Hello,

We build power distribution for data halls and need a straight length of open-track busway: three phases, neutral and earth, hung above a row of IT racks. Tap-off boxes plug in from below, anywhere between the joints. Racks move often, so boxes are changed live. Plan for 10,000 lengths a year. It's a mid-priced product: cost counts, but after safety.

It is rated 250 A, 400 V, 50 Hz to IEC 61439-6, with an 8 kV impulse and a fault of 17 kA for 0.5 s (34 kA peak). A joined run must reach IP42 with unused openings closed. Rooms run from -5 to 40 °C. Keep the three-phase loss under 120 W a length at full load.

Each length measures 3,000 mm over its blade tips, within 2 mm. Stay within 165 x 65 mm in section and 40 kg, so that two people can lift it. Hangers stand 1.5 m apart, and a length carries up to 60 kg of boxes.

Our joint packs, hangers and boxes already exist, so these sizes (mm) are fixed:
- Joint: five blades, 27 high and 7.5 thick, at 21 pitch, the group 4.5 off centre, 54 clear of the end face. Between them, three ribs 6.5 wide and 7 proud, and one slot 6.5 wide and 12 deep. The joint clamps the blades' sides and can push or pull a blade with 1,200 N as it grows.
- Joint cover: cross slots 6 wide, 125 from the tips. Its earth strap has two M6 bolts, 29 apart.
- Hangers: T-slot, mouth 42, inside 66 x 5.
- Boxes: slot mouths 5 wide; sprung contacts press outward on faces 3.5 apart, starting 10 above the mouth. The earth contact is 3 longer. Catches need side grooves 12 high and 9.5 deep.

Our works assembles by hand with ordinary tools, and any moulds must open in a straight line.

Regards

---

## What the fixed sizes leave open

The joint fixes the outside of each blade at 7.5 mm and the boxes fix its inside faces at 3.5 mm. That leaves 2 mm of metal on each side, so I first check whether 2 mm is enough.

The load cases are:
- 250 A in a 40 °C room, with the conductor taken at 60 °C.
- 17 kA for 0.5 s.
- The 34 kA peak, which pushes a pole sideways with 0.84 x 0.866 x 2e-7 x 34,000² / 0.021 = 8 kN/m. The 0.84 allows for tall conductors that stand close.
- 1,200 N along any blade.
- 60 kg of boxes, at worst all in the middle of a 1.5 m span.

## One folded channel per pole

Two flat bars per pole would fit, but they need joining along 3 m and leave the tap-off gap to the assembler. A channel in 2 mm strip, closed at the top and open below, holds the gap itself. Its section is 2 x 2 x 23.25 + 17 = 110 mm², or 2.3 A/mm².

Aluminium loses on the fault. At 17,000 / 110 = 155 A/mm² for 0.5 s, copper warms by about 77 K, to 137 °C. Aluminium of the same section would reach about 270 °C, and a polycarbonate sleeve softens near 145 °C. So the channel is half-hard copper, roll-formed. The rivet holes are drilled after rolling, so that both cheeks line up.

The joint's clamp would squeeze a hollow blade shut. A copper spacer, 74 x 21 x 3.5 mm, fills each end on two flush rivets. Plastic would creep under a lasting clamp, and copper also carries current.

## Insulation that is also the slot

Coated copper would still have bare lower edges in an open slot, with nothing to guide a box's blade. An extruded polycarbonate sleeve solves both. It has a 1.2 mm wall around the channel and a 10 mm skirt below. The skirt's mouth narrows from 5 mm to about 3.3 mm, less than the copper's gap. The copper's edges are rounded to 0.5 mm, so a blade slides past them even when the copper has shifted by its 0.3 mm of play. Three fins lengthen the surface path to the housing, and the top one carries the pole.

## A housing that braces, cools and hangs

The poles need bracing along their whole length, and the hangers, catches and covers all need grooves. One aluminium extrusion gives all of that. Its section is about 2,000 mm², so it weighs 15 kg. In steel the same section weighs 44 kg, over the limit alone, and thinner folded sheet would need separate braces between the poles.

Each pole has a channel 11.7 mm wide, with 0.6 mm of play a side for two profiles' tolerances and the powder coat. Between the poles stand hollow dividers with 2 mm walls, 27 mm high inside. Under 8 N/mm, taken as simply supported, a wall sees 8 x 27 / 8 / 0.67 = 40 MPa.

In bending I count only ten divider walls, 27 mm high: 10 x 2 x 27² / 6 = 2,430 mm³. Boxes and own weight give 252 N·m, so 104 MPa, against a yield of about 170.

The roof is closed but for two screw holes, each under its washer and head. Gutters beside the rails drain through four holes into the side grooves.

## Three metres of copper that must grow but not wander

Between 20 and 60 °C a conductor grows 17e-6 x 40 x 2,880 = 2.0 mm. The joint may also drag it either way with 1,200 N. Fixing it to one end block would let a pull hang on two tapping screws.

Instead each end block has a tooth that stands in a notch in each live conductor's back. There is 0.6 mm at the nose's face and 4 mm behind the tooth. A push bears on the near block and a pull bears on the far one. Both press a block onto the housing, never off it. With a conductor hard against one end, 3.4 mm is still free at the other.

About 28 mm² of copper bears on the nose, so 1,200 / 28 = 43 MPa. A 4 mm shelf and a rib to the roof back it up. The blocks are glass-filled PBT, moulded in a straight pull with walls cored to 2 or 3 mm. They also form the joint's ribs and key slot. The rear block is a mirror image, so that the key stays beside earth, and needs its own mould. A foam gasket, squeezed from 3 to 2 mm, seals each one.

Sleeves grow more. Against the housing, 0.042 mm per metre and kelvin x 2.87 m x 40 K = 4.8 mm. A peg, which only the front block has, holds each live sleeve, and the rear end has 6 mm.

## Earth: fixed at the front, sliding at the rear

The earth conductor has the same section and joins the housing through a tinned copper lug at each end, drawn against the bare roof by an M5 screw. A lug fills its slot, so a longer one further in would keep boxes off about 50 mm at each end. Each lug is therefore only 38 mm long and stops 122 mm from the blade tips, under the joint cover. Its screw's head stays 4.5 mm below the top of the end block's flange, which the cover also spans. With both lugs fixed, a 20 K difference between copper and housing would load them with 17e-6 x 20 x 120,000 x 110 = 4.5 kN. So only the front lug is riveted. The rear one is a greased sliding contact with a wave washer, 4 mm free each way, and I don't count on it in a fault.

The earth fault is taken as 60 per cent, 10.2 kA. The front lug has 356 mm² of face. Beside the lugs the conductor keeps 68 mm², so it runs at 150 A/mm², no hotter than a phase.

For the joint's strap, a sintered steel T-nut sits in the hanger slot at each end. Its bolts draw it up against the rails' bare lips.

## Closing the underside

One long cover would have to come off for every box. Twelve short moulded ones, at 234 mm pitch, snap in with four hooks each and overlap by 17 mm. The row has 9 mm to grow, less than a lap. Side rims that only butted would then part by up to 9 mm, where IP4X allows 1 mm. So each cover's rims run on over its lower lap, and hoods on the next cover reach inside and over them.

## Bought parts and assembly

Rivets, screws and washers are standard sizes.

1. The T-nuts slide under the rails.
2. Each pole is riveted and sleeved on the bench, then slid into the housing. The earth sleeves hang 0.3 mm lower, so that the lugs clear the roof.
3. The earth screws draw the lugs up.
4. The blocks, with their gaskets, are lowered into the notches and screwed on.
5. Continuity and insulation are tested, then the covers snap in.

Apart from the electrical test, ordinary hand tools do all of it.

## Check against the brief

- **Length 3,000 mm within 2:** met at 20 °C, nominally 3,000. Two live blades pushed opposite ways make it 3,001.2, which leaves 0.8 for cutting.
- **Section 165 x 65 mm:** met, 145 x 54.
- **Mass 40 kg:** met, about 34.
- **Loss 120 W:** met. 3 x 250² x 0.543 milliohm at 60 °C = 102 W, and 109 W if the copper reaches 80 °C. The temperature itself is to be tested.
- **Fault:** to be type tested. Starting from 60 °C the copper reaches 137 °C, only 8 K below the point where the sleeves soften, so the running temperature must be tested first. The anchor notches leave only 80 mm² of channel, so the spacer's share of the current there must be worked out. The sideways push on the channel's back is the weak spot: I estimate 156 MPa at 34 kA peak, against a yield of 180. The front earth lug is to be tested at its 10.2 kA.
- **Impulse and insulation:** clearances met. Bare blades are 13.5 mm apart, where 8 kV asks for 8. Creepage from live copper to housing at the sleeve's rear end is 17 mm, and 14 mm at -5 °C. The solid insulation is to be tested.
- **1,200 N on a blade:** to be tested with the joint pack. I estimate 56 MPa in the tooth, against 60 for a lasting load, which is a thin margin. That 60 must be confirmed for plastic as warm as the blade, or the shelf made thicker. On the earth blade the four lug rivets see 19 MPa in shear, and the M5 screw 1,200 / 14.2 = 85 MPa if the lug slips.
- **60 kg of boxes:** to be tested with the hangers and boxes. The housing bends at no more than 104 MPa, but the stress in the rails' lips and side grooves depends on how widely those parts bear.
- **IP42:** to be tested. Side gaps are at most 0.6 mm. A cover refitted with its lap 9 mm open still overlaps the next by 8 mm, in its plate and in its side rims, so this doesn't rest on the fitters' care.
- **Boxes anywhere between the joints:** met for plugging in. The joint covers' slots lie 122 to 128 mm from the tips, and the earth lugs reach no further in than 122. But a box takes out one or more covers, and any slot left bare beside it isn't IP42. Filler covers aren't in the model yet; the buyer must give the boxes' length.
- **Boxes changed live:** met for fingers with a cover off, as the 5 mm mouths stop a 12 mm test finger.
- **Rooms from -5 to 40 °C:** met for growth with the copper at 60 °C. The tightest piece is the live sleeve, which uses 4.8 of its 6 mm. At 70 °C it would use all 6 and have to be cut shorter.
- **Interfaces:** met as given, with three exceptions. The earth slot's mouth hangs 0.3 mm low, which is still to be put to the buyer. Draft narrows the key slot from 6.5 mm to 6.1 at its floor, so it must be widened. Draft also thins the ribs from 6.5 mm to 6.2 at their tips, which still fit where 6.5 does. The off-centre poles and the key stop reversed fitting.
- **Straight-opening moulds, hand assembly:** met.
- **Cost:** not costed. At 10,000 lengths a year, that must include 240,000 rivets set by hand.

design.py (build123d, millimetres) builds the pieces and their assembly, and ends with product, the parts list, where each made piece names the folder of its shop programs. Its other words: bodies: what moves as one, the first standing still; joins: how the copies of a body hold; order: each copy with the way it comes from, and how far; stands: false if it is held, hung or bolted down; mounted: what a wall, door or bench holds; set: formed after fitting; carries: the load of its use; yearly: how many are made in a year; spec: the ratings, loads, sizes and flows of such a product; tools: tool points with their payload.

FILE: design.py
"""Open-track busway, straight length: 250 A, three phases, neutral and earth, 3 m."""
from build123d import *


LENGTH, WIDTH, HEIGHT = 3000, 145, 54
BLADE_OUT, FLANGE = 78, 5  # blade tip to the end block's flange; that flange's thickness
HOUSING_L = LENGTH - 2 * (BLADE_OUT + FLANGE)
END = HOUSING_L / 2
SIDES = (-1, 1)
ON_BASE = (Align.CENTER, Align.MIN)

# The poles stand off the middle, so that no joint or tap-off fits reversed
PITCH, POLE_OFFSET = 21, 4.5
POLES = [POLE_OFFSET + PITCH * i for i in range(-2, 3)]
*LIVE_X, EARTH_X = POLES  # in the order N, L1, L2, L3, PE
DIVIDERS = [x - PITCH / 2 for x in POLES]

# Conductor: a channel of 110 mm2 in round-edged copper strip, open below for the tap-off's blades; its ends
# plug into the system's own joint pack (IEC 61439-6 sets no shape for joints, tap-offs or hangers)
STRIP, GAP, EDGE_R = 2, 3.5, 0.5
BAR_W, BAR_H, BAR_Z = GAP + 2 * STRIP, 27, 14
CHEEK_H = BAR_H - BAR_W / 2
BAR_GROWTH = 4  # room for a warm conductor
SPACER_H, SPACER_R, FORK_W = 21, 2, 9
SPACER_L, FORK_L = 74, 10
RIVET_Z = 11  # above the conductor's lower edge
RIVETS = (18, 65)  # from the blade's tip
RIVET_YS = [end * (LENGTH / 2 - inset) for end in SIDES for inset in RIVETS]
RIVET_HOLE, RIVET_HEAD = 3.2, 5.2

# Sleeve: its mouth narrows to a throat, which leads a tap-off's blade past the copper's edges
SLEEVE_WALL, SLEEVE_PLAY, SLEEVE_R = 1.2, 0.3, 0.4
HEADROOM = 0.4  # more play over a conductor's back than beside its cheeks
SLEEVE_W, SLEEVE_H = BAR_W + 2 * (SLEEVE_PLAY + SLEEVE_WALL), BAR_H + HEADROOM + SLEEVE_PLAY + SLEEVE_WALL
MOUTH, SKIRT, FIN_W, FINS = 5, 10, 15.4, 3
THROAT = 3.2
FIN_PITCH = (SKIRT - SLEEVE_WALL) / (FINS - 1)
SLEEVE_GROWTH, EARTH_SLEEVE_GAP = 6, 7  # room for warm sleeves; a cold live one keeps 14 of creepage

# Housing
DECK, CHAMFER, CORNER_R = 47, 6, 0.5
SHOULDER = DECK - CHAMFER
RAIL = [(43.5, DECK), (41.5, 50), (38.5, 50), (35, HEIGHT)]  # outer flank of a hanger rail
RAIL_MOUTH, RAIL_LIP = 42, 2
RAIL_SLOT = 66
GUTTER_X, GUTTER_W, GUTTER_DEPTH = 60, 6.5, 5
WEEP_D, WEEP_Y = 4, 1200  # the gutters drain into the side grooves
WEEPS = [(side * GUTTER_X, end * WEEP_Y, DECK - GUTTER_DEPTH) for side in SIDES for end in SIDES]
GROOVE_W, GROOVE_DEPTH = 12, 9.5  # side grooves for the tap-off's catches
PORT_X, PORT_Z, PILOT, PORT_SLIT = 59, 26.5, 4.2, 2.2  # screw ports for ISO 1478 ST4.8
CROSS_Y, CROSS_W = END - 42, 6  # slots across the rails drain them and take the joint's cover
WALL, SLIDE_PLAY = 2, 0.6  # the play on each side covers two profiles' tolerances and the powder
CHANNEL_W, ROOF = SLEEVE_W + 2 * SLIDE_PLAY, BAR_Z + SLEEVE_H + SLIDE_PLAY
RECESS_W, RECESS_H, PRY_REBATE = 122, 10.5, 3.5  # underside
CATCH, CATCH_Z, CATCH_TOP = 1.5, 13.5, 18.5  # grooves for the slot covers' hooks
SCREW_D, SCREW_L, SCREW_HOLE, SCREW_HEAD = 4.8, 19, 5.5, (9.1, 4)  # the head: across, high

# Earth bond: at each end an ISO 261 M5 screw on a conical washer draws a tinned lug flat against the housing's bare roof.
# The lug stands in a notch of the earth conductor, its tongue between the cheeks. The front one is riveted there and
# is sized for the whole fault; on the rear one the conductor slides as it grows, pressed on by a wave washer
EARTH_Y, SPOT_D = END - 20, 10.5  # the lugs lie outside the cross slots, under the joint's cover, clear of the tap-offs
EARTH_SCREW, EARTH_SCREW_L, EARTH_SCREW_HEAD = 5, 12, (9.5, 1.5)
WASHER_BORE, CONE_D, CONE_H, WAVE_D, WAVE_H = 5.3, 9, 1, 10, 0.5
LUG_L, LUG_W, LUG_HEAD, LUG_PLAY = 38, 10, 12, 0.5
LUG_TOP, LUG_TAPPED, LUG_CORE, LUG_DRILLED = ROOF - BAR_Z, 9, 4.2, 10.5
LUG_RIVETS, WAVE_SEAT_D = (-15, -8, 8, 15), 10.5
EARTH_SLEEVE_Z = BAR_Z - 0.3  # the earth sleeves hang lower, so that the lugs slide in clear of the roof
EARTH_RIVET_YS = RIVET_YS + [y - EARTH_Y for y in LUG_RIVETS]
RIVET_PLACES = [(x, y) for x in LIVE_X for y in RIVET_YS] + [(EARTH_X, y) for y in EARTH_RIVET_YS]
EARTH_NOTCHES = [(end * EARTH_Y, LUG_L + 2 * BAR_GROWTH, LUG_TOP - LUG_HEAD - LUG_PLAY) for end in SIDES]  # y, length, floor

# Earth pad: a T-nut, shut in between a step of the rails' lips and the end block. The two ISO 261 M6 bolts
# of the joint's earth strap draw its wings up against the bare undersides of both lips
PAD_L, PAD_W, PAD_H, PAD_HOLES, PAD_THREAD, PAD_PLAY = 26, 44, 6.5, 29, 6, 0.3
PAD_Y = END - PAD_PLAY - PAD_L / 2
PAD_SEAT_W, PAD_SEAT_L = PAD_W + 2 * PAD_PLAY, PAD_L + 4 * PAD_PLAY
PAD_WINGS, PAD_R = 62, 1.5
RELIEF_D, RELIEF_DEPTH = 9, 1.5  # room under the bolts' tips
RELIEFS = [(side * PAD_HOLES / 2, end * PAD_Y) for side in SIDES for end in SIDES]

# End blocks
NOSE_W, NOSE_Z, NOSE_L, NOTCH_W = 99.4, 15, 24, 101
NOSE_END = FLANGE + NOSE_L
BLOCK_WALL, BLOCK_R, DRAFT, CORE_DRAFT = 2, 1, 1, 0.6
*RIB_X, KEY_X = DIVIDERS[1:]
RIB_W, RIB_OUT, KEY_W, KEY_DEPTH = 7.5, 7, 6.5, 12
POCKET_W, WINDOW_TOP, BLADE_PLAY = 11.5, 37, 0.5
GUSSET_FROM, GUSSET_TO, GUSSET_L, GUSSET_PITCH, GUSSET_ROOT, GUSSET_TIP = -63, 67, 22, 14.5, 2.4, 1.6
BACK_DEPTH, BACK_RIM, BOSS_D, CORE_W, RIB_CORE_W, NOSE_ROOF = 2, 1.2, 9, 5.5, 3, 3  # coring
GASKET, GASKET_PLAY = 3, 0.1  # closed-cell foam in the flange's back, squeezed by a third on the housing's end
POCKET_DEPTH = NOSE_END - BLOCK_WALL

# Anchor: each block reaches down with a tooth into a notch in each live conductor's back. A blade that is pushed
# bears on the nose's face, and so presses the block onto the housing; behind the tooth there is room to grow
TOOTH_L, TOOTH_Z, TOOTH_PLAY = 7, 34.5, 0.6
TEETH = [(x, TOOTH_Z) for x in LIVE_X]
SHELF_H, SHELF_BACK = 4, 1  # the shelf that backs a tooth begins behind the nose's face
ANCHOR_L = TOOTH_PLAY + TOOTH_L + BAR_GROWTH
ANCHOR_Y = END + NOSE_END + TOOTH_PLAY - ANCHOR_L / 2
LIVE_NOTCHES = [(end * ANCHOR_Y, ANCHOR_L, TOOTH_Z - BLADE_PLAY - BAR_Z) for end in SIDES]  # y, length, floor
SLOT_X, SLOT_W, SLOT_FLOOR, SLOT_R = LENGTH / 2 - ANCHOR_Y, 14, 8.5, 1  # the spacer clears the tooth

# A live sleeve is held by a peg of the front block in a nick in its fins, and grows toward the rear
SLEEVE_FRONT = END + 24.5
SLEEVE_MITRE = 12  # its front end leans back under the tooth
SLEEVE_L = SLEEVE_FRONT + END + NOSE_END - TOOTH_L - SLEEVE_GROWTH
SLEEVE_Y = SLEEVE_L / 2 - SLEEVE_FRONT
PEG, PEG_L, PEG_X, PEG_Z, NICK_D, NICK_X = 4, 2.5, 6, 12, 4.5, 7.6
NICK_Y = -END - PEG_L / 2 - SLEEVE_Y
EARTH_SLEEVE_L = SLEEVE_FRONT - EARTH_SLEEVE_GAP / 2  # two halves, each held by a lug, grow toward the middle
EARTH_SLEEVE_Y = SLEEVE_FRONT - EARTH_SLEEVE_L / 2
SLEEVE_NOTCH = (EARTH_Y - EARTH_SLEEVE_Y, LUG_L + 2 * LUG_PLAY, 7)  # y, length, floor: it bares the lug's rivets

# Slot covers close the underside and lap at their ends; one is pried out by its lip for each tap-off
COVERS, COVER_PITCH, COVER_LAP, COVER_WALL, COVER_PLAY = 12, 234, 17, 2, 0.3
COVER_W = RECESS_W - 2 * COVER_PLAY
RIM_H, LIP_L, LIP_OUT, LIP_T = 4.5, 40, 2, 1.5
HOOK_W, HOOK_T, HOOK_LEAN, HOOK_PITCH, BARB, BARB_Z = 10, 1.2, 0.2, 140, 1, 13.1


def housing_section():
    side, recess = WIDTH / 2, RECESS_W / 2
    skin, floor = side - WALL, side - GROOVE_DEPTH
    inner = EARTH_X + CHANNEL_W / 2 + WALL
    fin = EARTH_X + FIN_W / 2 + SLIDE_PLAY + WALL
    over_port, under_gutter = PORT_Z + PILOT / 2 + WALL, DECK - GUTTER_DEPTH - WALL
    with BuildSketch() as section:
        Polygon((0, RECESS_H), (fin, RECESS_H), (fin, CATCH_TOP), (recess + CATCH, CATCH_TOP), (recess + CATCH, CATCH_Z),
                (recess, CATCH_Z), (recess, PRY_REBATE), (recess + PRY_REBATE, PRY_REBATE), (recess + PRY_REBATE, 0),
                (side - CHAMFER, 0), (side, CHAMFER), (side, SHOULDER), (side - CHAMFER, DECK), *RAIL, (0, HEIGHT), align=None)
        with Locations((side, PORT_Z)):
            Rectangle(2 * GROOVE_DEPTH, GROOVE_W, mode=Mode.SUBTRACT)
        with Locations((GUTTER_X, DECK)):
            Rectangle(GUTTER_W, 2 * GUTTER_DEPTH, mode=Mode.SUBTRACT)
        # the groove goes on under the gutter, over a floor that sheds water; the jaw below it is hollow
        Polygon((inner, over_port + WALL / 2), (floor, over_port), (skin, over_port), (skin, under_gutter),
                (inner, under_gutter), align=None, mode=Mode.SUBTRACT)
        with Locations((skin, CATCH_TOP)):
            Rectangle(skin - recess - CATCH - WALL, CATCH_TOP - CHAMFER - WALL / 2, align=Align.MAX, mode=Mode.SUBTRACT)
        with Locations((PORT_X, PORT_Z)):
            Circle(PILOT / 2, mode=Mode.SUBTRACT)
            Rectangle(GROOVE_DEPTH, PORT_SLIT, align=(Align.MIN, Align.CENTER), mode=Mode.SUBTRACT)
        mirror(about=Plane.YZ)
        with Locations((0, DECK)):  # T-slot for hangers and earth pads
            Rectangle(RAIL_MOUTH, HEIGHT - DECK, align=ON_BASE, mode=Mode.SUBTRACT)
            Rectangle(RAIL_SLOT, HEIGHT - DECK - RAIL_LIP, align=ON_BASE, mode=Mode.SUBTRACT)
        # a channel for each pole, grooves for its sleeve's top fins, hollow dividers
        with Locations([(x, 0) for x in POLES]):
            Rectangle(CHANNEL_W, ROOF, align=ON_BASE, mode=Mode.SUBTRACT)
        with Locations([(x, BAR_Z - SLEEVE_WALL) for x in LIVE_X] + [(EARTH_X, EARTH_SLEEVE_Z - SLEEVE_WALL)]):
            Rectangle(FIN_W + 2 * SLIDE_PLAY, SLEEVE_WALL + SLIDE_PLAY, align=ON_BASE, mode=Mode.SUBTRACT)
        with Locations([(x, BAR_Z + SLIDE_PLAY + WALL) for x in DIVIDERS]):
            Rectangle(PITCH - CHANNEL_W - 2 * WALL, ROOF - BAR_Z - SLIDE_PLAY - WALL, align=ON_BASE, mode=Mode.SUBTRACT)
        with Locations((POLE_OFFSET - fin, 0)):  # evens the wall beside the neutral
            Rectangle(2 * POLE_OFFSET, BAR_Z + SLIDE_PLAY, align=ON_BASE, mode=Mode.SUBTRACT)
        fillet(section.vertices(), CORNER_R)
    return section.sketch


def make_housing():
    with BuildPart() as housing:
        with BuildSketch(Plane.XZ):
            add(housing_section())
        extrude(amount=END, both=True)
        with BuildSketch(Plane.XY.offset(DECK)):  # cross slots, and seats for the earth pads and earth screws
            with GridLocations(0, 2 * CROSS_Y, 1, 2):
                Rectangle(WIDTH, CROSS_W)
            with GridLocations(0, HOUSING_L, 1, 2):
                RectangleRounded(PAD_SEAT_W, 2 * PAD_SEAT_L, PAD_R)
            with Locations([(EARTH_X, side * EARTH_Y) for side in SIDES]):
                Circle(SPOT_D / 2)
        extrude(amount=HEIGHT - DECK, mode=Mode.SUBTRACT)
        with Locations([(EARTH_X, side * EARTH_Y, DECK) for side in SIDES]):
            Hole(SCREW_HOLE / 2, DECK - ROOF)
        with Locations([(x, y, DECK) for x, y in RELIEFS]):
            Hole(RELIEF_D / 2, RELIEF_DEPTH)
        with Locations(WEEPS):
            Hole(WEEP_D / 2, WALL)
    return housing.part


def arch(grow, lift=0):
    """The conductor's outline, with its cheeks and back moved out by grow, and its back up by lift."""
    with BuildSketch() as outline:
        Rectangle(BAR_W + 2 * grow, CHEEK_H + lift, align=ON_BASE)
        with Locations((0, CHEEK_H + lift)):
            Circle(BAR_W / 2 + grow)
    return outline.sketch


def notch(y, length, floor):
    with BuildPart() as cut:
        with BuildSketch(Plane.XY.offset(floor)), Locations((0, y)):
            Rectangle(PITCH, length)
        extrude(amount=BAR_H)
    return cut.part


def conductor(rivets, notches):
    with BuildPart() as bar:
        with BuildSketch(Plane.XZ) as section:
            add(arch(0))
            add(arch(-STRIP), mode=Mode.SUBTRACT)
            fillet(section.vertices().group_by(Axis.Y)[0], EDGE_R)
        extrude(amount=LENGTH / 2, both=True)
        add([notch(*sizes) for sizes in notches], mode=Mode.SUBTRACT)
        with Locations([Pos(side * BAR_W / 2, y, RIVET_Z) * Rot(Y=side * 90) for side in SIDES for y in rivets]):
            CounterSinkHole(RIVET_HOLE / 2, RIVET_HEAD / 2, STRIP, 90)
    return bar.part


def make_live_conductor():
    return conductor(RIVET_YS, LIVE_NOTCHES)


def make_earth_conductor():
    return conductor(EARTH_RIVET_YS, EARTH_NOTCHES)


def sleeve_section():
    with BuildSketch() as section:
        add(arch(SLEEVE_PLAY + SLEEVE_WALL, HEADROOM))
        add(arch(SLEEVE_PLAY, HEADROOM), mode=Mode.SUBTRACT)
        with Locations((0, -SKIRT / 2)), GridLocations(0, FIN_PITCH, 1, FINS):  # the fins lengthen the creepage
            Rectangle(FIN_W, SLEEVE_WALL)
        for wall, mode in ((SLEEVE_WALL, Mode.ADD), (0, Mode.SUBTRACT)):  # the skirt keeps fingers out
            mouth, throat = MOUTH / 2 + wall, THROAT / 2 + wall
            Polygon((-mouth, -SKIRT), (mouth, -SKIRT), (throat, 0), (-throat, 0), align=None, mode=mode)
        fillet(section.vertices().filter_by_position(Axis.Y, -SKIRT - 1, 1), SLEEVE_R)
    return section.sketch


def sleeve(length):
    with BuildPart() as part:
        with BuildSketch(Plane.XZ):
            add(sleeve_section())
        extrude(amount=length / 2, both=True)
    return part.part


def make_live_sleeve():
    with BuildPart() as part:
        with Locations((0, -SKIRT / 2)):
            add(sleeve(SLEEVE_L + SKIRT))
        split(bisect_by=Plane(Pos(Y=-SLEEVE_L / 2) * Rot(X=-90 - SLEEVE_MITRE)))
        with Locations((NICK_X, NICK_Y)):
            Hole(NICK_D / 2)
    return part.part


def make_earth_sleeve():
    with BuildPart() as part:
        add(sleeve(EARTH_SLEEVE_L))
        add(notch(*SLEEVE_NOTCH), mode=Mode.SUBTRACT)
    return part.part


def make_earth_lug():
    with BuildPart() as lug:
        with BuildSketch(Plane.XZ):
            with Locations((0, LUG_TOP - LUG_HEAD)):
                Rectangle(LUG_W, LUG_HEAD, align=ON_BASE)
            with Locations((0, LUG_PLAY)):  # tongue
                Rectangle(GAP, LUG_TOP - LUG_PLAY, align=ON_BASE)
        extrude(amount=LUG_L / 2, both=True)
        with Locations((0, 0, LUG_TOP)):
            Hole(EARTH_SCREW / 2, LUG_TAPPED)
            Hole(LUG_CORE / 2, LUG_DRILLED)
        with Locations(Plane.YZ.offset(GAP / 2)):
            with Locations([(y, RIVET_Z) for y in LUG_RIVETS]):
                Hole(RIVET_HOLE / 2, GAP)
            with Locations((0, RIVET_Z)):
                Hole(WAVE_SEAT_D / 2, WAVE_H)
    return lug.part


def make_spacer():
    """Fills a blade, so that the joint's clamp can't crush it."""
    with BuildPart() as spacer:
        with BuildSketch() as blank:
            Rectangle(SPACER_L, SPACER_H, align=(Align.MIN, Align.CENTER))
            SlotOverall(2 * FORK_L, FORK_W, mode=Mode.SUBTRACT)
            ends = blank.vertices().group_by(Axis.X)
            fillet(ends[0] + ends[-1], SPACER_R)
            with Locations((SLOT_X, SLOT_FLOOR)):
                RectangleRounded(SLOT_W, SPACER_H, SLOT_R, align=ON_BASE, mode=Mode.SUBTRACT)
            with Locations([(x, 0) for x in RIVETS]):
                Circle(RIVET_HOLE / 2, mode=Mode.SUBTRACT)
        extrude(amount=GAP / 2, both=True)
    return spacer.part


def flange_outline():
    side = WIDTH / 2
    with BuildSketch() as outline:
        Polygon((0, 0), (side - CHAMFER, 0), (side, CHAMFER), (side, SHOULDER),
                (side - HEIGHT + SHOULDER, HEIGHT), (0, HEIGHT), align=None)
        mirror(about=Plane.YZ)
        with Locations((POLE_OFFSET, 0)):
            Rectangle(NOTCH_W, NOSE_Z, align=ON_BASE, mode=Mode.SUBTRACT)
    return outline.sketch


def block_outside():
    """An end block before it is hollowed: its back lies on y = 0, its nose points to -y."""
    with BuildPart() as block:
        with BuildSketch(Plane.XZ) as flange:
            add(flange_outline())
            fillet(flange.vertices(), CORNER_R)
        extrude(amount=FLANGE, taper=DRAFT)
        with BuildSketch(Plane.XZ) as nose:
            with Locations((POLE_OFFSET, NOSE_Z)):
                Rectangle(NOSE_W, DECK - NOSE_Z, align=ON_BASE)
            fillet(nose.vertices().group_by(Axis.Y)[-1], BLOCK_R)
        extrude(amount=NOSE_END, taper=DRAFT)
        with BuildSketch(Plane.XZ):  # three ribs and a slot key the joint
            with Locations([(x, NOSE_Z) for x in RIB_X]):
                Rectangle(RIB_W, DECK - NOSE_Z, align=ON_BASE)
        extrude(amount=NOSE_END + RIB_OUT, taper=DRAFT)
        for side in SIDES:  # gussets below and above the screws
            z = PORT_Z + side * GUSSET_PITCH / 2
            with BuildSketch(Plane.XZ.offset(FLANGE)), Locations(((GUSSET_FROM + GUSSET_TO) / 2, z)):
                Rectangle(GUSSET_TO - GUSSET_FROM, GUSSET_ROOT)
            with BuildSketch(Plane.XZ.offset(FLANGE + GUSSET_L)), Locations((POLE_OFFSET, z)):
                Rectangle(NOSE_W - BLOCK_WALL, GUSSET_TIP)
            loft(ruled=True)
        with BuildSketch(Plane.XZ.offset(NOSE_END)), Locations((KEY_X, 0)):
            Rectangle(KEY_W, HEIGHT, align=ON_BASE)
        extrude(amount=-KEY_DEPTH, taper=DRAFT, mode=Mode.SUBTRACT)
    return block.part


def gasket_outline(play):
    """The flange's back, less its rim, the nose's root and two bosses that stop the screws' squeeze."""
    with BuildSketch() as outline:
        add(flange_outline())
        offset(amount=-BACK_RIM - play, kind=Kind.INTERSECTION)
        with Locations((POLE_OFFSET, 0)):
            Rectangle(NOTCH_W + 2 * (BACK_RIM + play), ROOF + play, align=ON_BASE, mode=Mode.SUBTRACT)
        with Locations([(side * PORT_X, PORT_Z) for side in SIDES]):
            Circle(BOSS_D / 2 + play, mode=Mode.SUBTRACT)
    return outline.sketch


def make_gasket():
    with BuildPart() as gasket:
        with BuildSketch(Plane.XZ):
            add(gasket_outline(GASKET_PLAY))
        extrude(amount=GASKET / 2, both=True)
    return gasket.part


def end_block():
    floor, roof = NOSE_Z + BLOCK_WALL, DECK - NOSE_ROOF
    with BuildPart() as block:
        add(block_outside())
        with BuildSketch(Plane.XZ):
            add(gasket_outline(0))
        extrude(amount=BACK_DEPTH, taper=DRAFT, mode=Mode.SUBTRACT)
        for places, width, bottom, top, reach in (
                (POLES, POCKET_W, 0, roof, POCKET_DEPTH),  # pockets for the sleeves
                (POLES, POCKET_W, 0, WINDOW_TOP, NOSE_END),  # air beside the blades' cheeks
                (RIB_X, CORE_W, floor, roof, POCKET_DEPTH),  # cores behind the ribs
                (RIB_X, RIB_CORE_W, floor, roof, POCKET_DEPTH + RIB_OUT),  # cores in the ribs
                ([KEY_X], CORE_W, floor, roof, POCKET_DEPTH - KEY_DEPTH)):  # core behind the key slot
            with BuildSketch(Plane.XZ), Locations([(x, bottom) for x in places]):
                RectangleRounded(width, top - bottom, BLOCK_R, align=ON_BASE)
            extrude(amount=reach, taper=CORE_DRAFT, mode=Mode.SUBTRACT)
        with BuildSketch(Plane.XZ.offset(POCKET_DEPTH)), Locations((EARTH_X, BAR_Z)):
            add(arch(BLADE_PLAY, HEADROOM))  # guides the earth blade
        extrude(amount=BLOCK_WALL, taper=DRAFT, mode=Mode.SUBTRACT)
        with BuildSketch(Plane.XZ.offset(NOSE_END)), Locations(TEETH):  # anchor teeth
            Rectangle(BAR_W, WINDOW_TOP - TOOTH_Z, align=ON_BASE)
        extrude(amount=-SHELF_BACK)
        with BuildSketch(Plane.XZ.offset(NOSE_END - SHELF_BACK)), Locations(TEETH):
            Rectangle(POCKET_W, SHELF_H, align=ON_BASE)  # a shelf across the pocket, in line with the blade's push
            Rectangle(BLOCK_WALL, roof - TOOTH_Z, align=ON_BASE)  # a rib ties it to the roof
        extrude(amount=SHELF_BACK - TOOTH_L, taper=CORE_DRAFT)
        with BuildSketch(Plane.XZ), Locations([(side * PORT_X, PORT_Z) for side in SIDES]):
            Circle(SCREW_HOLE / 2)
        extrude(amount=FLANGE, taper=CORE_DRAFT, mode=Mode.SUBTRACT)
    return block.part


def pegs():
    with BuildPart() as part:
        with BuildSketch(Plane.XZ), Locations([(x + PEG_X, PEG_Z) for x in LIVE_X]):
            Rectangle(PEG, PEG, align=Align.MIN)
        extrude(amount=PEG_L, taper=DRAFT)
    return part.part


def make_front_block():
    with BuildPart() as block:
        add(end_block())
        add(pegs())
    return block.part


def make_rear_block():
    with BuildPart() as block:  # mirrored, so that the key stays beside PE, and without pegs
        add(end_block())
        mirror(about=Plane.XZ, mode=Mode.REPLACE)
    return block.part


def pad_blank():
    with BuildPart() as pad:
        with BuildSketch():  # wings, under the rails' lips
            RectangleRounded(PAD_WINGS, PAD_L, PAD_R)
        extrude(amount=HEIGHT - DECK - RAIL_LIP - PAD_PLAY)
        with BuildSketch():
            Rectangle(PAD_W, PAD_L)
        extrude(amount=PAD_H)
    return pad.part


def make_earth_pad():
    with BuildPart() as pad:
        add(pad_blank())
        with GridLocations(PAD_HOLES, 0, 2, 1):
            Hole(PAD_THREAD / 2)
    return pad.part


def make_slot_cover():
    edge, top = COVER_W / 2, CATCH_TOP - COVER_PLAY
    neck = edge + HOOK_LEAN
    with BuildPart() as cover:
        for half in SIDES:  # the plate's halves are shifted to form the laps
            with BuildSketch(Plane.XY.offset(COVER_WALL / 2)), Locations((0, half * COVER_LAP / 2)):
                Rectangle(COVER_W, COVER_PITCH)
            extrude(amount=half * COVER_WALL / 2)
        with BuildSketch():  # pry lips
            RectangleRounded(COVER_W + 2 * LIP_OUT, LIP_L, LIP_OUT / 2)
        extrude(amount=LIP_T)
        with BuildSketch(Plane.XY.offset(COVER_WALL / 2)), Locations((0, -COVER_LAP / 2)), GridLocations(COVER_W - HOOK_T, 0, 2, 1):
            Rectangle(HOOK_T, COVER_PITCH)  # rims close the housing's pry rebates
        extrude(amount=RIM_H - COVER_WALL / 2, taper=DRAFT)
        for wall, mode in ((HOOK_T, Mode.ADD), (0, Mode.SUBTRACT)):  # hoods reach inside and over the next cover's rims
            with BuildSketch(Plane.XZ.offset(-(COVER_PITCH + COVER_LAP) / 2)):
                with Locations((edge, COVER_WALL / 2)):
                    Rectangle(HOOK_T + COVER_PLAY + wall, RIM_H - COVER_WALL / 2 + COVER_PLAY + wall, align=(Align.MAX, Align.MIN))
                mirror(about=Plane.YZ)
            extrude(amount=COVER_LAP, mode=mode)
        for end in SIDES:  # slender hooks, with a long lead-in and a 45 degree catch that lets go when pried
            with BuildSketch(Plane.XZ.offset(end * HOOK_PITCH / 2)):
                Polygon((edge - HOOK_T, COVER_WALL), (edge, COVER_WALL), (neck, BARB_Z), (neck + BARB, BARB_Z + BARB),
                        (edge, top), (neck - HOOK_T, top), align=None)
                mirror(about=Plane.YZ)
            extrude(amount=HOOK_W / 2, both=True)
    return cover.part


def screw(size, length, head_d, head_h):
    with BuildPart() as part:
        with BuildSketch():
            Circle(head_d / 2)
        extrude(amount=head_h)
        fillet(part.edges().sort_by(Axis.Z)[-1], 0.7 * head_h)
        with BuildSketch():
            Circle(size / 2)
        extrude(amount=-length)
        chamfer(part.edges().sort_by(Axis.Z)[0], size / 8)
        with BuildSketch(Plane.XY.offset(head_h)):  # cross recess
            Rectangle(0.75 * size, size / 4)
            Rectangle(size / 4, 0.75 * size)
        extrude(amount=-0.4 * size, mode=Mode.SUBTRACT)
    return part.part


def make_end_screw():
    return screw(SCREW_D, SCREW_L, *SCREW_HEAD)


def make_earth_screw():
    return screw(EARTH_SCREW, EARTH_SCREW_L, *EARTH_SCREW_HEAD)


def make_rivet():
    """As set: it fills its hole and lies flush in both cheeks."""
    # its 75 degree head is squeezed into the 90 degree seat, and its tail is dressed flush
    head, shank, cheek = RIVET_HEAD / 2, RIVET_HOLE / 2, BAR_W / 2
    with BuildPart() as rivet:
        with BuildSketch(Plane.XZ):
            Polygon((0, 0), (shank, 0), (shank, cheek - head + shank), (head, cheek), (0, cheek), align=None)
        revolve()
        mirror(about=Plane.XY)
    return rivet.part


def washer(across, high):
    with BuildPart() as part:
        with BuildSketch():
            Circle(across / 2)
            Circle(WASHER_BORE / 2, mode=Mode.SUBTRACT)
        extrude(amount=high)
    return part.part


def make_conical_washer():
    return washer(CONE_D, CONE_H)  # as fitted, pressed flat


def make_wave_washer():
    return washer(WAVE_D, WAVE_H)  # as fitted, pressed flat


if __name__ == "__main__":
    live_conductor, live_sleeve, earth_sleeve = make_live_conductor(), make_live_sleeve(), make_earth_sleeve()
    spacer, rivet, earth_lug, earth_pad, gasket = make_spacer(), make_rivet(), make_earth_lug(), make_earth_pad(), make_gasket()
    end_screw, earth_screw, conical_washer, slot_cover = make_end_screw(), make_earth_screw(), make_conical_washer(), make_slot_cover()
    assembly = Compound(children=[
        Location() * make_housing(),  # Housing-1
        *[Pos(x, 0, BAR_Z) * live_conductor for x in LIVE_X],  # Live conductor
        Pos(EARTH_X, 0, BAR_Z) * make_earth_conductor(),  # Earth conductor-1
        *[Pos(x, SLEEVE_Y, BAR_Z) * live_sleeve for x in LIVE_X],  # Live sleeve
        *[Pos(EARTH_X, 0, EARTH_SLEEVE_Z) * Rot(Z=turn) * Pos(Y=EARTH_SLEEVE_Y) * earth_sleeve for turn in (180, 0)],  # Earth sleeve
        *[Pos(x, end * LENGTH / 2, BAR_Z + RIVET_Z) * Rot(Z=-end * 90) * Rot(X=90) * spacer for x in POLES for end in SIDES],  # Spacer
        *[Pos(x, y, BAR_Z + RIVET_Z) * Rot(Y=90) * rivet for x, y in RIVET_PLACES],  # Rivet
        Pos(0, -END, 0) * make_front_block(),  # Front block-1
        Pos(0, END, 0) * make_rear_block(),  # Rear block-1
        *[Pos(0, end * (END + BACK_DEPTH - GASKET / 2), 0) * gasket for end in SIDES],  # Gasket
        *[Pos(side * PORT_X, end * (END + FLANGE), PORT_Z) * Rot(X=-end * 90) * end_screw for end in SIDES for side in SIDES],  # End screw
        *[Pos(0, end * PAD_Y, DECK) * earth_pad for end in SIDES],  # Earth pad
        *[Pos(EARTH_X, end * EARTH_Y, BAR_Z) * earth_lug for end in SIDES],  # Earth lug
        Pos(EARTH_X + GAP / 2, EARTH_Y, BAR_Z + RIVET_Z) * Rot(Y=-90) * make_wave_washer(),  # Wave washer-1
        *[Pos(EARTH_X, end * EARTH_Y, DECK) * conical_washer for end in SIDES],  # Conical washer
        *[Pos(EARTH_X, end * EARTH_Y, DECK + CONE_H) * earth_screw for end in SIDES],  # Earth screw
        *[place * slot_cover for place in GridLocations(0, COVER_PITCH, 1, COVERS)],  # Slot cover
    ])


def copies(name, first, last):
    return [f"{name}-{n}" for n in range(first, last + 1)]


def put(names, way, travel):
    return {"put": names, "from": way, "travel": travel}


UP, DOWN, FRONT, REAR, RIGHT = [0, 0, 1], [0, 0, -1], [0, -1, 0], [0, 1, 0], [1, 0, 0]
BARS = dict(zip(POLES, copies("Live conductor", 1, 4) + ["Earth conductor-1"]))
RIVETED = {f"Rivet-{n}": BARS[x] for n, (x, _) in enumerate(RIVET_PLACES, 1)}


def pole_steps(n, x):
    """Pole n is riveted and sleeved on the bench, then slid into the housing, rear end first."""
    rivets = [rivet for rivet, bar in RIVETED.items() if bar == BARS[x]]
    steps = [{"put": [BARS[x]]}, put(copies("Spacer", 2 * n - 1, 2 * n), DOWN, BAR_H), put(rivets[:len(RIVET_YS)], RIGHT, 2 * BAR_W)]
    if x in LIVE_X:
        steps += [put([f"Live sleeve-{n}"], REAR, LENGTH)]
    else:
        steps += [put(["Earth sleeve-1"], FRONT, LENGTH / 2), put(["Earth sleeve-2"], REAR, LENGTH / 2),
                  put(["Earth lug-1"], UP, HEIGHT), put(rivets[len(RIVET_YS):], RIGHT, 2 * BAR_W), put(["@rear lug"], UP, HEIGHT)]
    return [{"group": f"pole {n}", "steps": steps}, put([f"@pole {n}"], FRONT, LENGTH)]


product = {
    "name": "Open-track busway, straight length, 250 A, 3 m",
    "yearly": 10000,
    "pieces": {
        "Housing": {"folder": "housing", "material": "aluminium 6063-T6", "finish": "#ecece7 paint"},
        "Live conductor": {"folder": "live_conductor", "material": "copper ETP", "finish": "copper"},  # half-hard strip R240
        "Earth conductor": {"folder": "earth_conductor", "material": "copper ETP", "finish": "copper"},  # half-hard strip R240
        "Live sleeve": {"folder": "live_sleeve", "material": "PC V0", "finish": "grey plastic"},
        "Earth sleeve": {"folder": "earth_sleeve", "material": "PC V0", "finish": "grey plastic"},
        "Spacer": {"folder": "spacer", "material": "copper ETP", "finish": "tin"},
        "Earth lug": {"folder": "earth_lug", "material": "copper ETP", "finish": "tin"},
        "Front block": {"folder": "front_block", "material": "PBT-GF30 V0", "finish": "white plastic"},
        "Rear block": {"folder": "rear_block", "material": "PBT-GF30 V0", "finish": "white plastic"},
        "Gasket": {"folder": "gasket", "material": "foam", "finish": "white foam"},  # flame-retardant closed-cell EPDM
        "Earth pad": {"folder": "earth_pad", "material": "sintered steel", "finish": "zinc steel"},
        "Slot cover": {"folder": "slot_cover", "material": "PC-ABS V0", "finish": "white plastic"},
        "Rivet": {"bought": "DIN 661 countersunk copper rivet 3x10", "material": "copper", "finish": "copper", "set": True},
        "End screw": {"bought": f"TAPPING {SCREW_D}x{SCREW_L}", "finish": "zinc steel"},
        "Wave washer": {"bought": "DIN137 M5", "finish": "stainless steel"},
        "Conical washer": {"bought": f"serrated conical spring washer {WASHER_BORE}x{CONE_D}x{CONE_H}", "material": "spring steel", "finish": "zinc steel"},
        "Earth screw": {"bought": f"earth screw M{EARTH_SCREW}x{EARTH_SCREW_L}, green wafer head", "material": "steel", "finish": "#1fa548 paint",
                        "threads": [{"male": True, "d": EARTH_SCREW, "pitch": 0.8, "from": [0, 0, 0], "to": [0, 0, -EARTH_SCREW_L]}]},
    },
    "bodies": {"busway": ["Housing-1"]},
    "joins": [*[[rivet, bar, "stake"] for rivet, bar in RIVETED.items()],
              *[[cover, "Housing-1", "snap"] for cover in copies("Slot cover", 1, COVERS)]],
    "order": [{"put": ["Housing-1"]},
              put(["Earth pad-1"], FRONT, 2 * PAD_L),
              put(["Earth pad-2"], REAR, 2 * PAD_L),
              {"group": "rear lug", "steps": [{"put": ["Earth lug-2"]}, put(["Wave washer-1"], RIGHT, LUG_W)]},
              *[step for n, x in enumerate(POLES, 1) for step in pole_steps(n, x)],
              put(copies("Conical washer", 1, 2), UP, EARTH_SCREW_L),
              put(copies("Earth screw", 1, 2), UP, 2 * EARTH_SCREW_L),
              {"group": "front end", "steps": [{"put": ["Front block-1"]}, put(["Gasket-1"], REAR, FLANGE)]},
              {"group": "rear end", "steps": [{"put": ["Rear block-1"]}, put(["Gasket-2"], FRONT, FLANGE)]},
              put(["@front end"], UP, HEIGHT),  # lowered into the notches, its gasket sliding on a shim
              put(copies("End screw", 1, 2), FRONT, 2 * BLADE_OUT),
              put(["@rear end"], UP, HEIGHT),  # likewise, with the blades pushed back against the front block
              put(copies("End screw", 3, 4), REAR, 2 * BLADE_OUT),
              *[put([cover], DOWN, 2 * CATCH_TOP) for cover in copies("Slot cover", 1, COVERS)]],
    "stands": False,
    "mounted": ["Housing-1"],  # on hangers in the T-slot, 1.5 m apart
    "carries": [{"on": ["Housing-1"], "newtons": 600}],  # five tap-off boxes of 12 kg
    "spec": {"size": [LENGTH, WIDTH, HEIGHT], "grams": 34000,
             "volts": 400, "amps": 250, "hz": 50, "bil_kv": 8, "watts_lost": 102, "cooling": "AN",
             "ka": 17,  # for 0.5 s, 34 kA peak: the copper reaches 137 C, and 156 MPa of its yield of 180
             "ip": 42,  # of an assembled run, whose joints cover the bare blades
             "loads": [{"on": "Live conductor-1", "newtons": 1200, "way": [0, -end, 0], "at": [POLES[0], end * LENGTH / 2, BAR_Z + RIVET_Z]}
                       for end in SIDES],  # a growing blade slips in its clamped joint
             "mates": [*[[bar, f"busway joint blade {BAR_H}x{BAR_W}"] for bar in BARS.values()],
                       ["Earth pad-1", "M6"], ["Earth pad-2", "M6"],
                       ["Housing-1", f"busway hanger T-slot {RAIL_MOUTH}"], ["Live sleeve-1", f"busway tap-off slot {MOUTH}"],
                       ["Earth sleeve-1", f"busway tap-off slot {MOUTH}, for an earth blade 3 longer than the live ones"]],
             "swap": {"pull": DOWN, "grip": "Housing-1", "release": "joint packs and hangers", "live": False, "tools": True}},
}
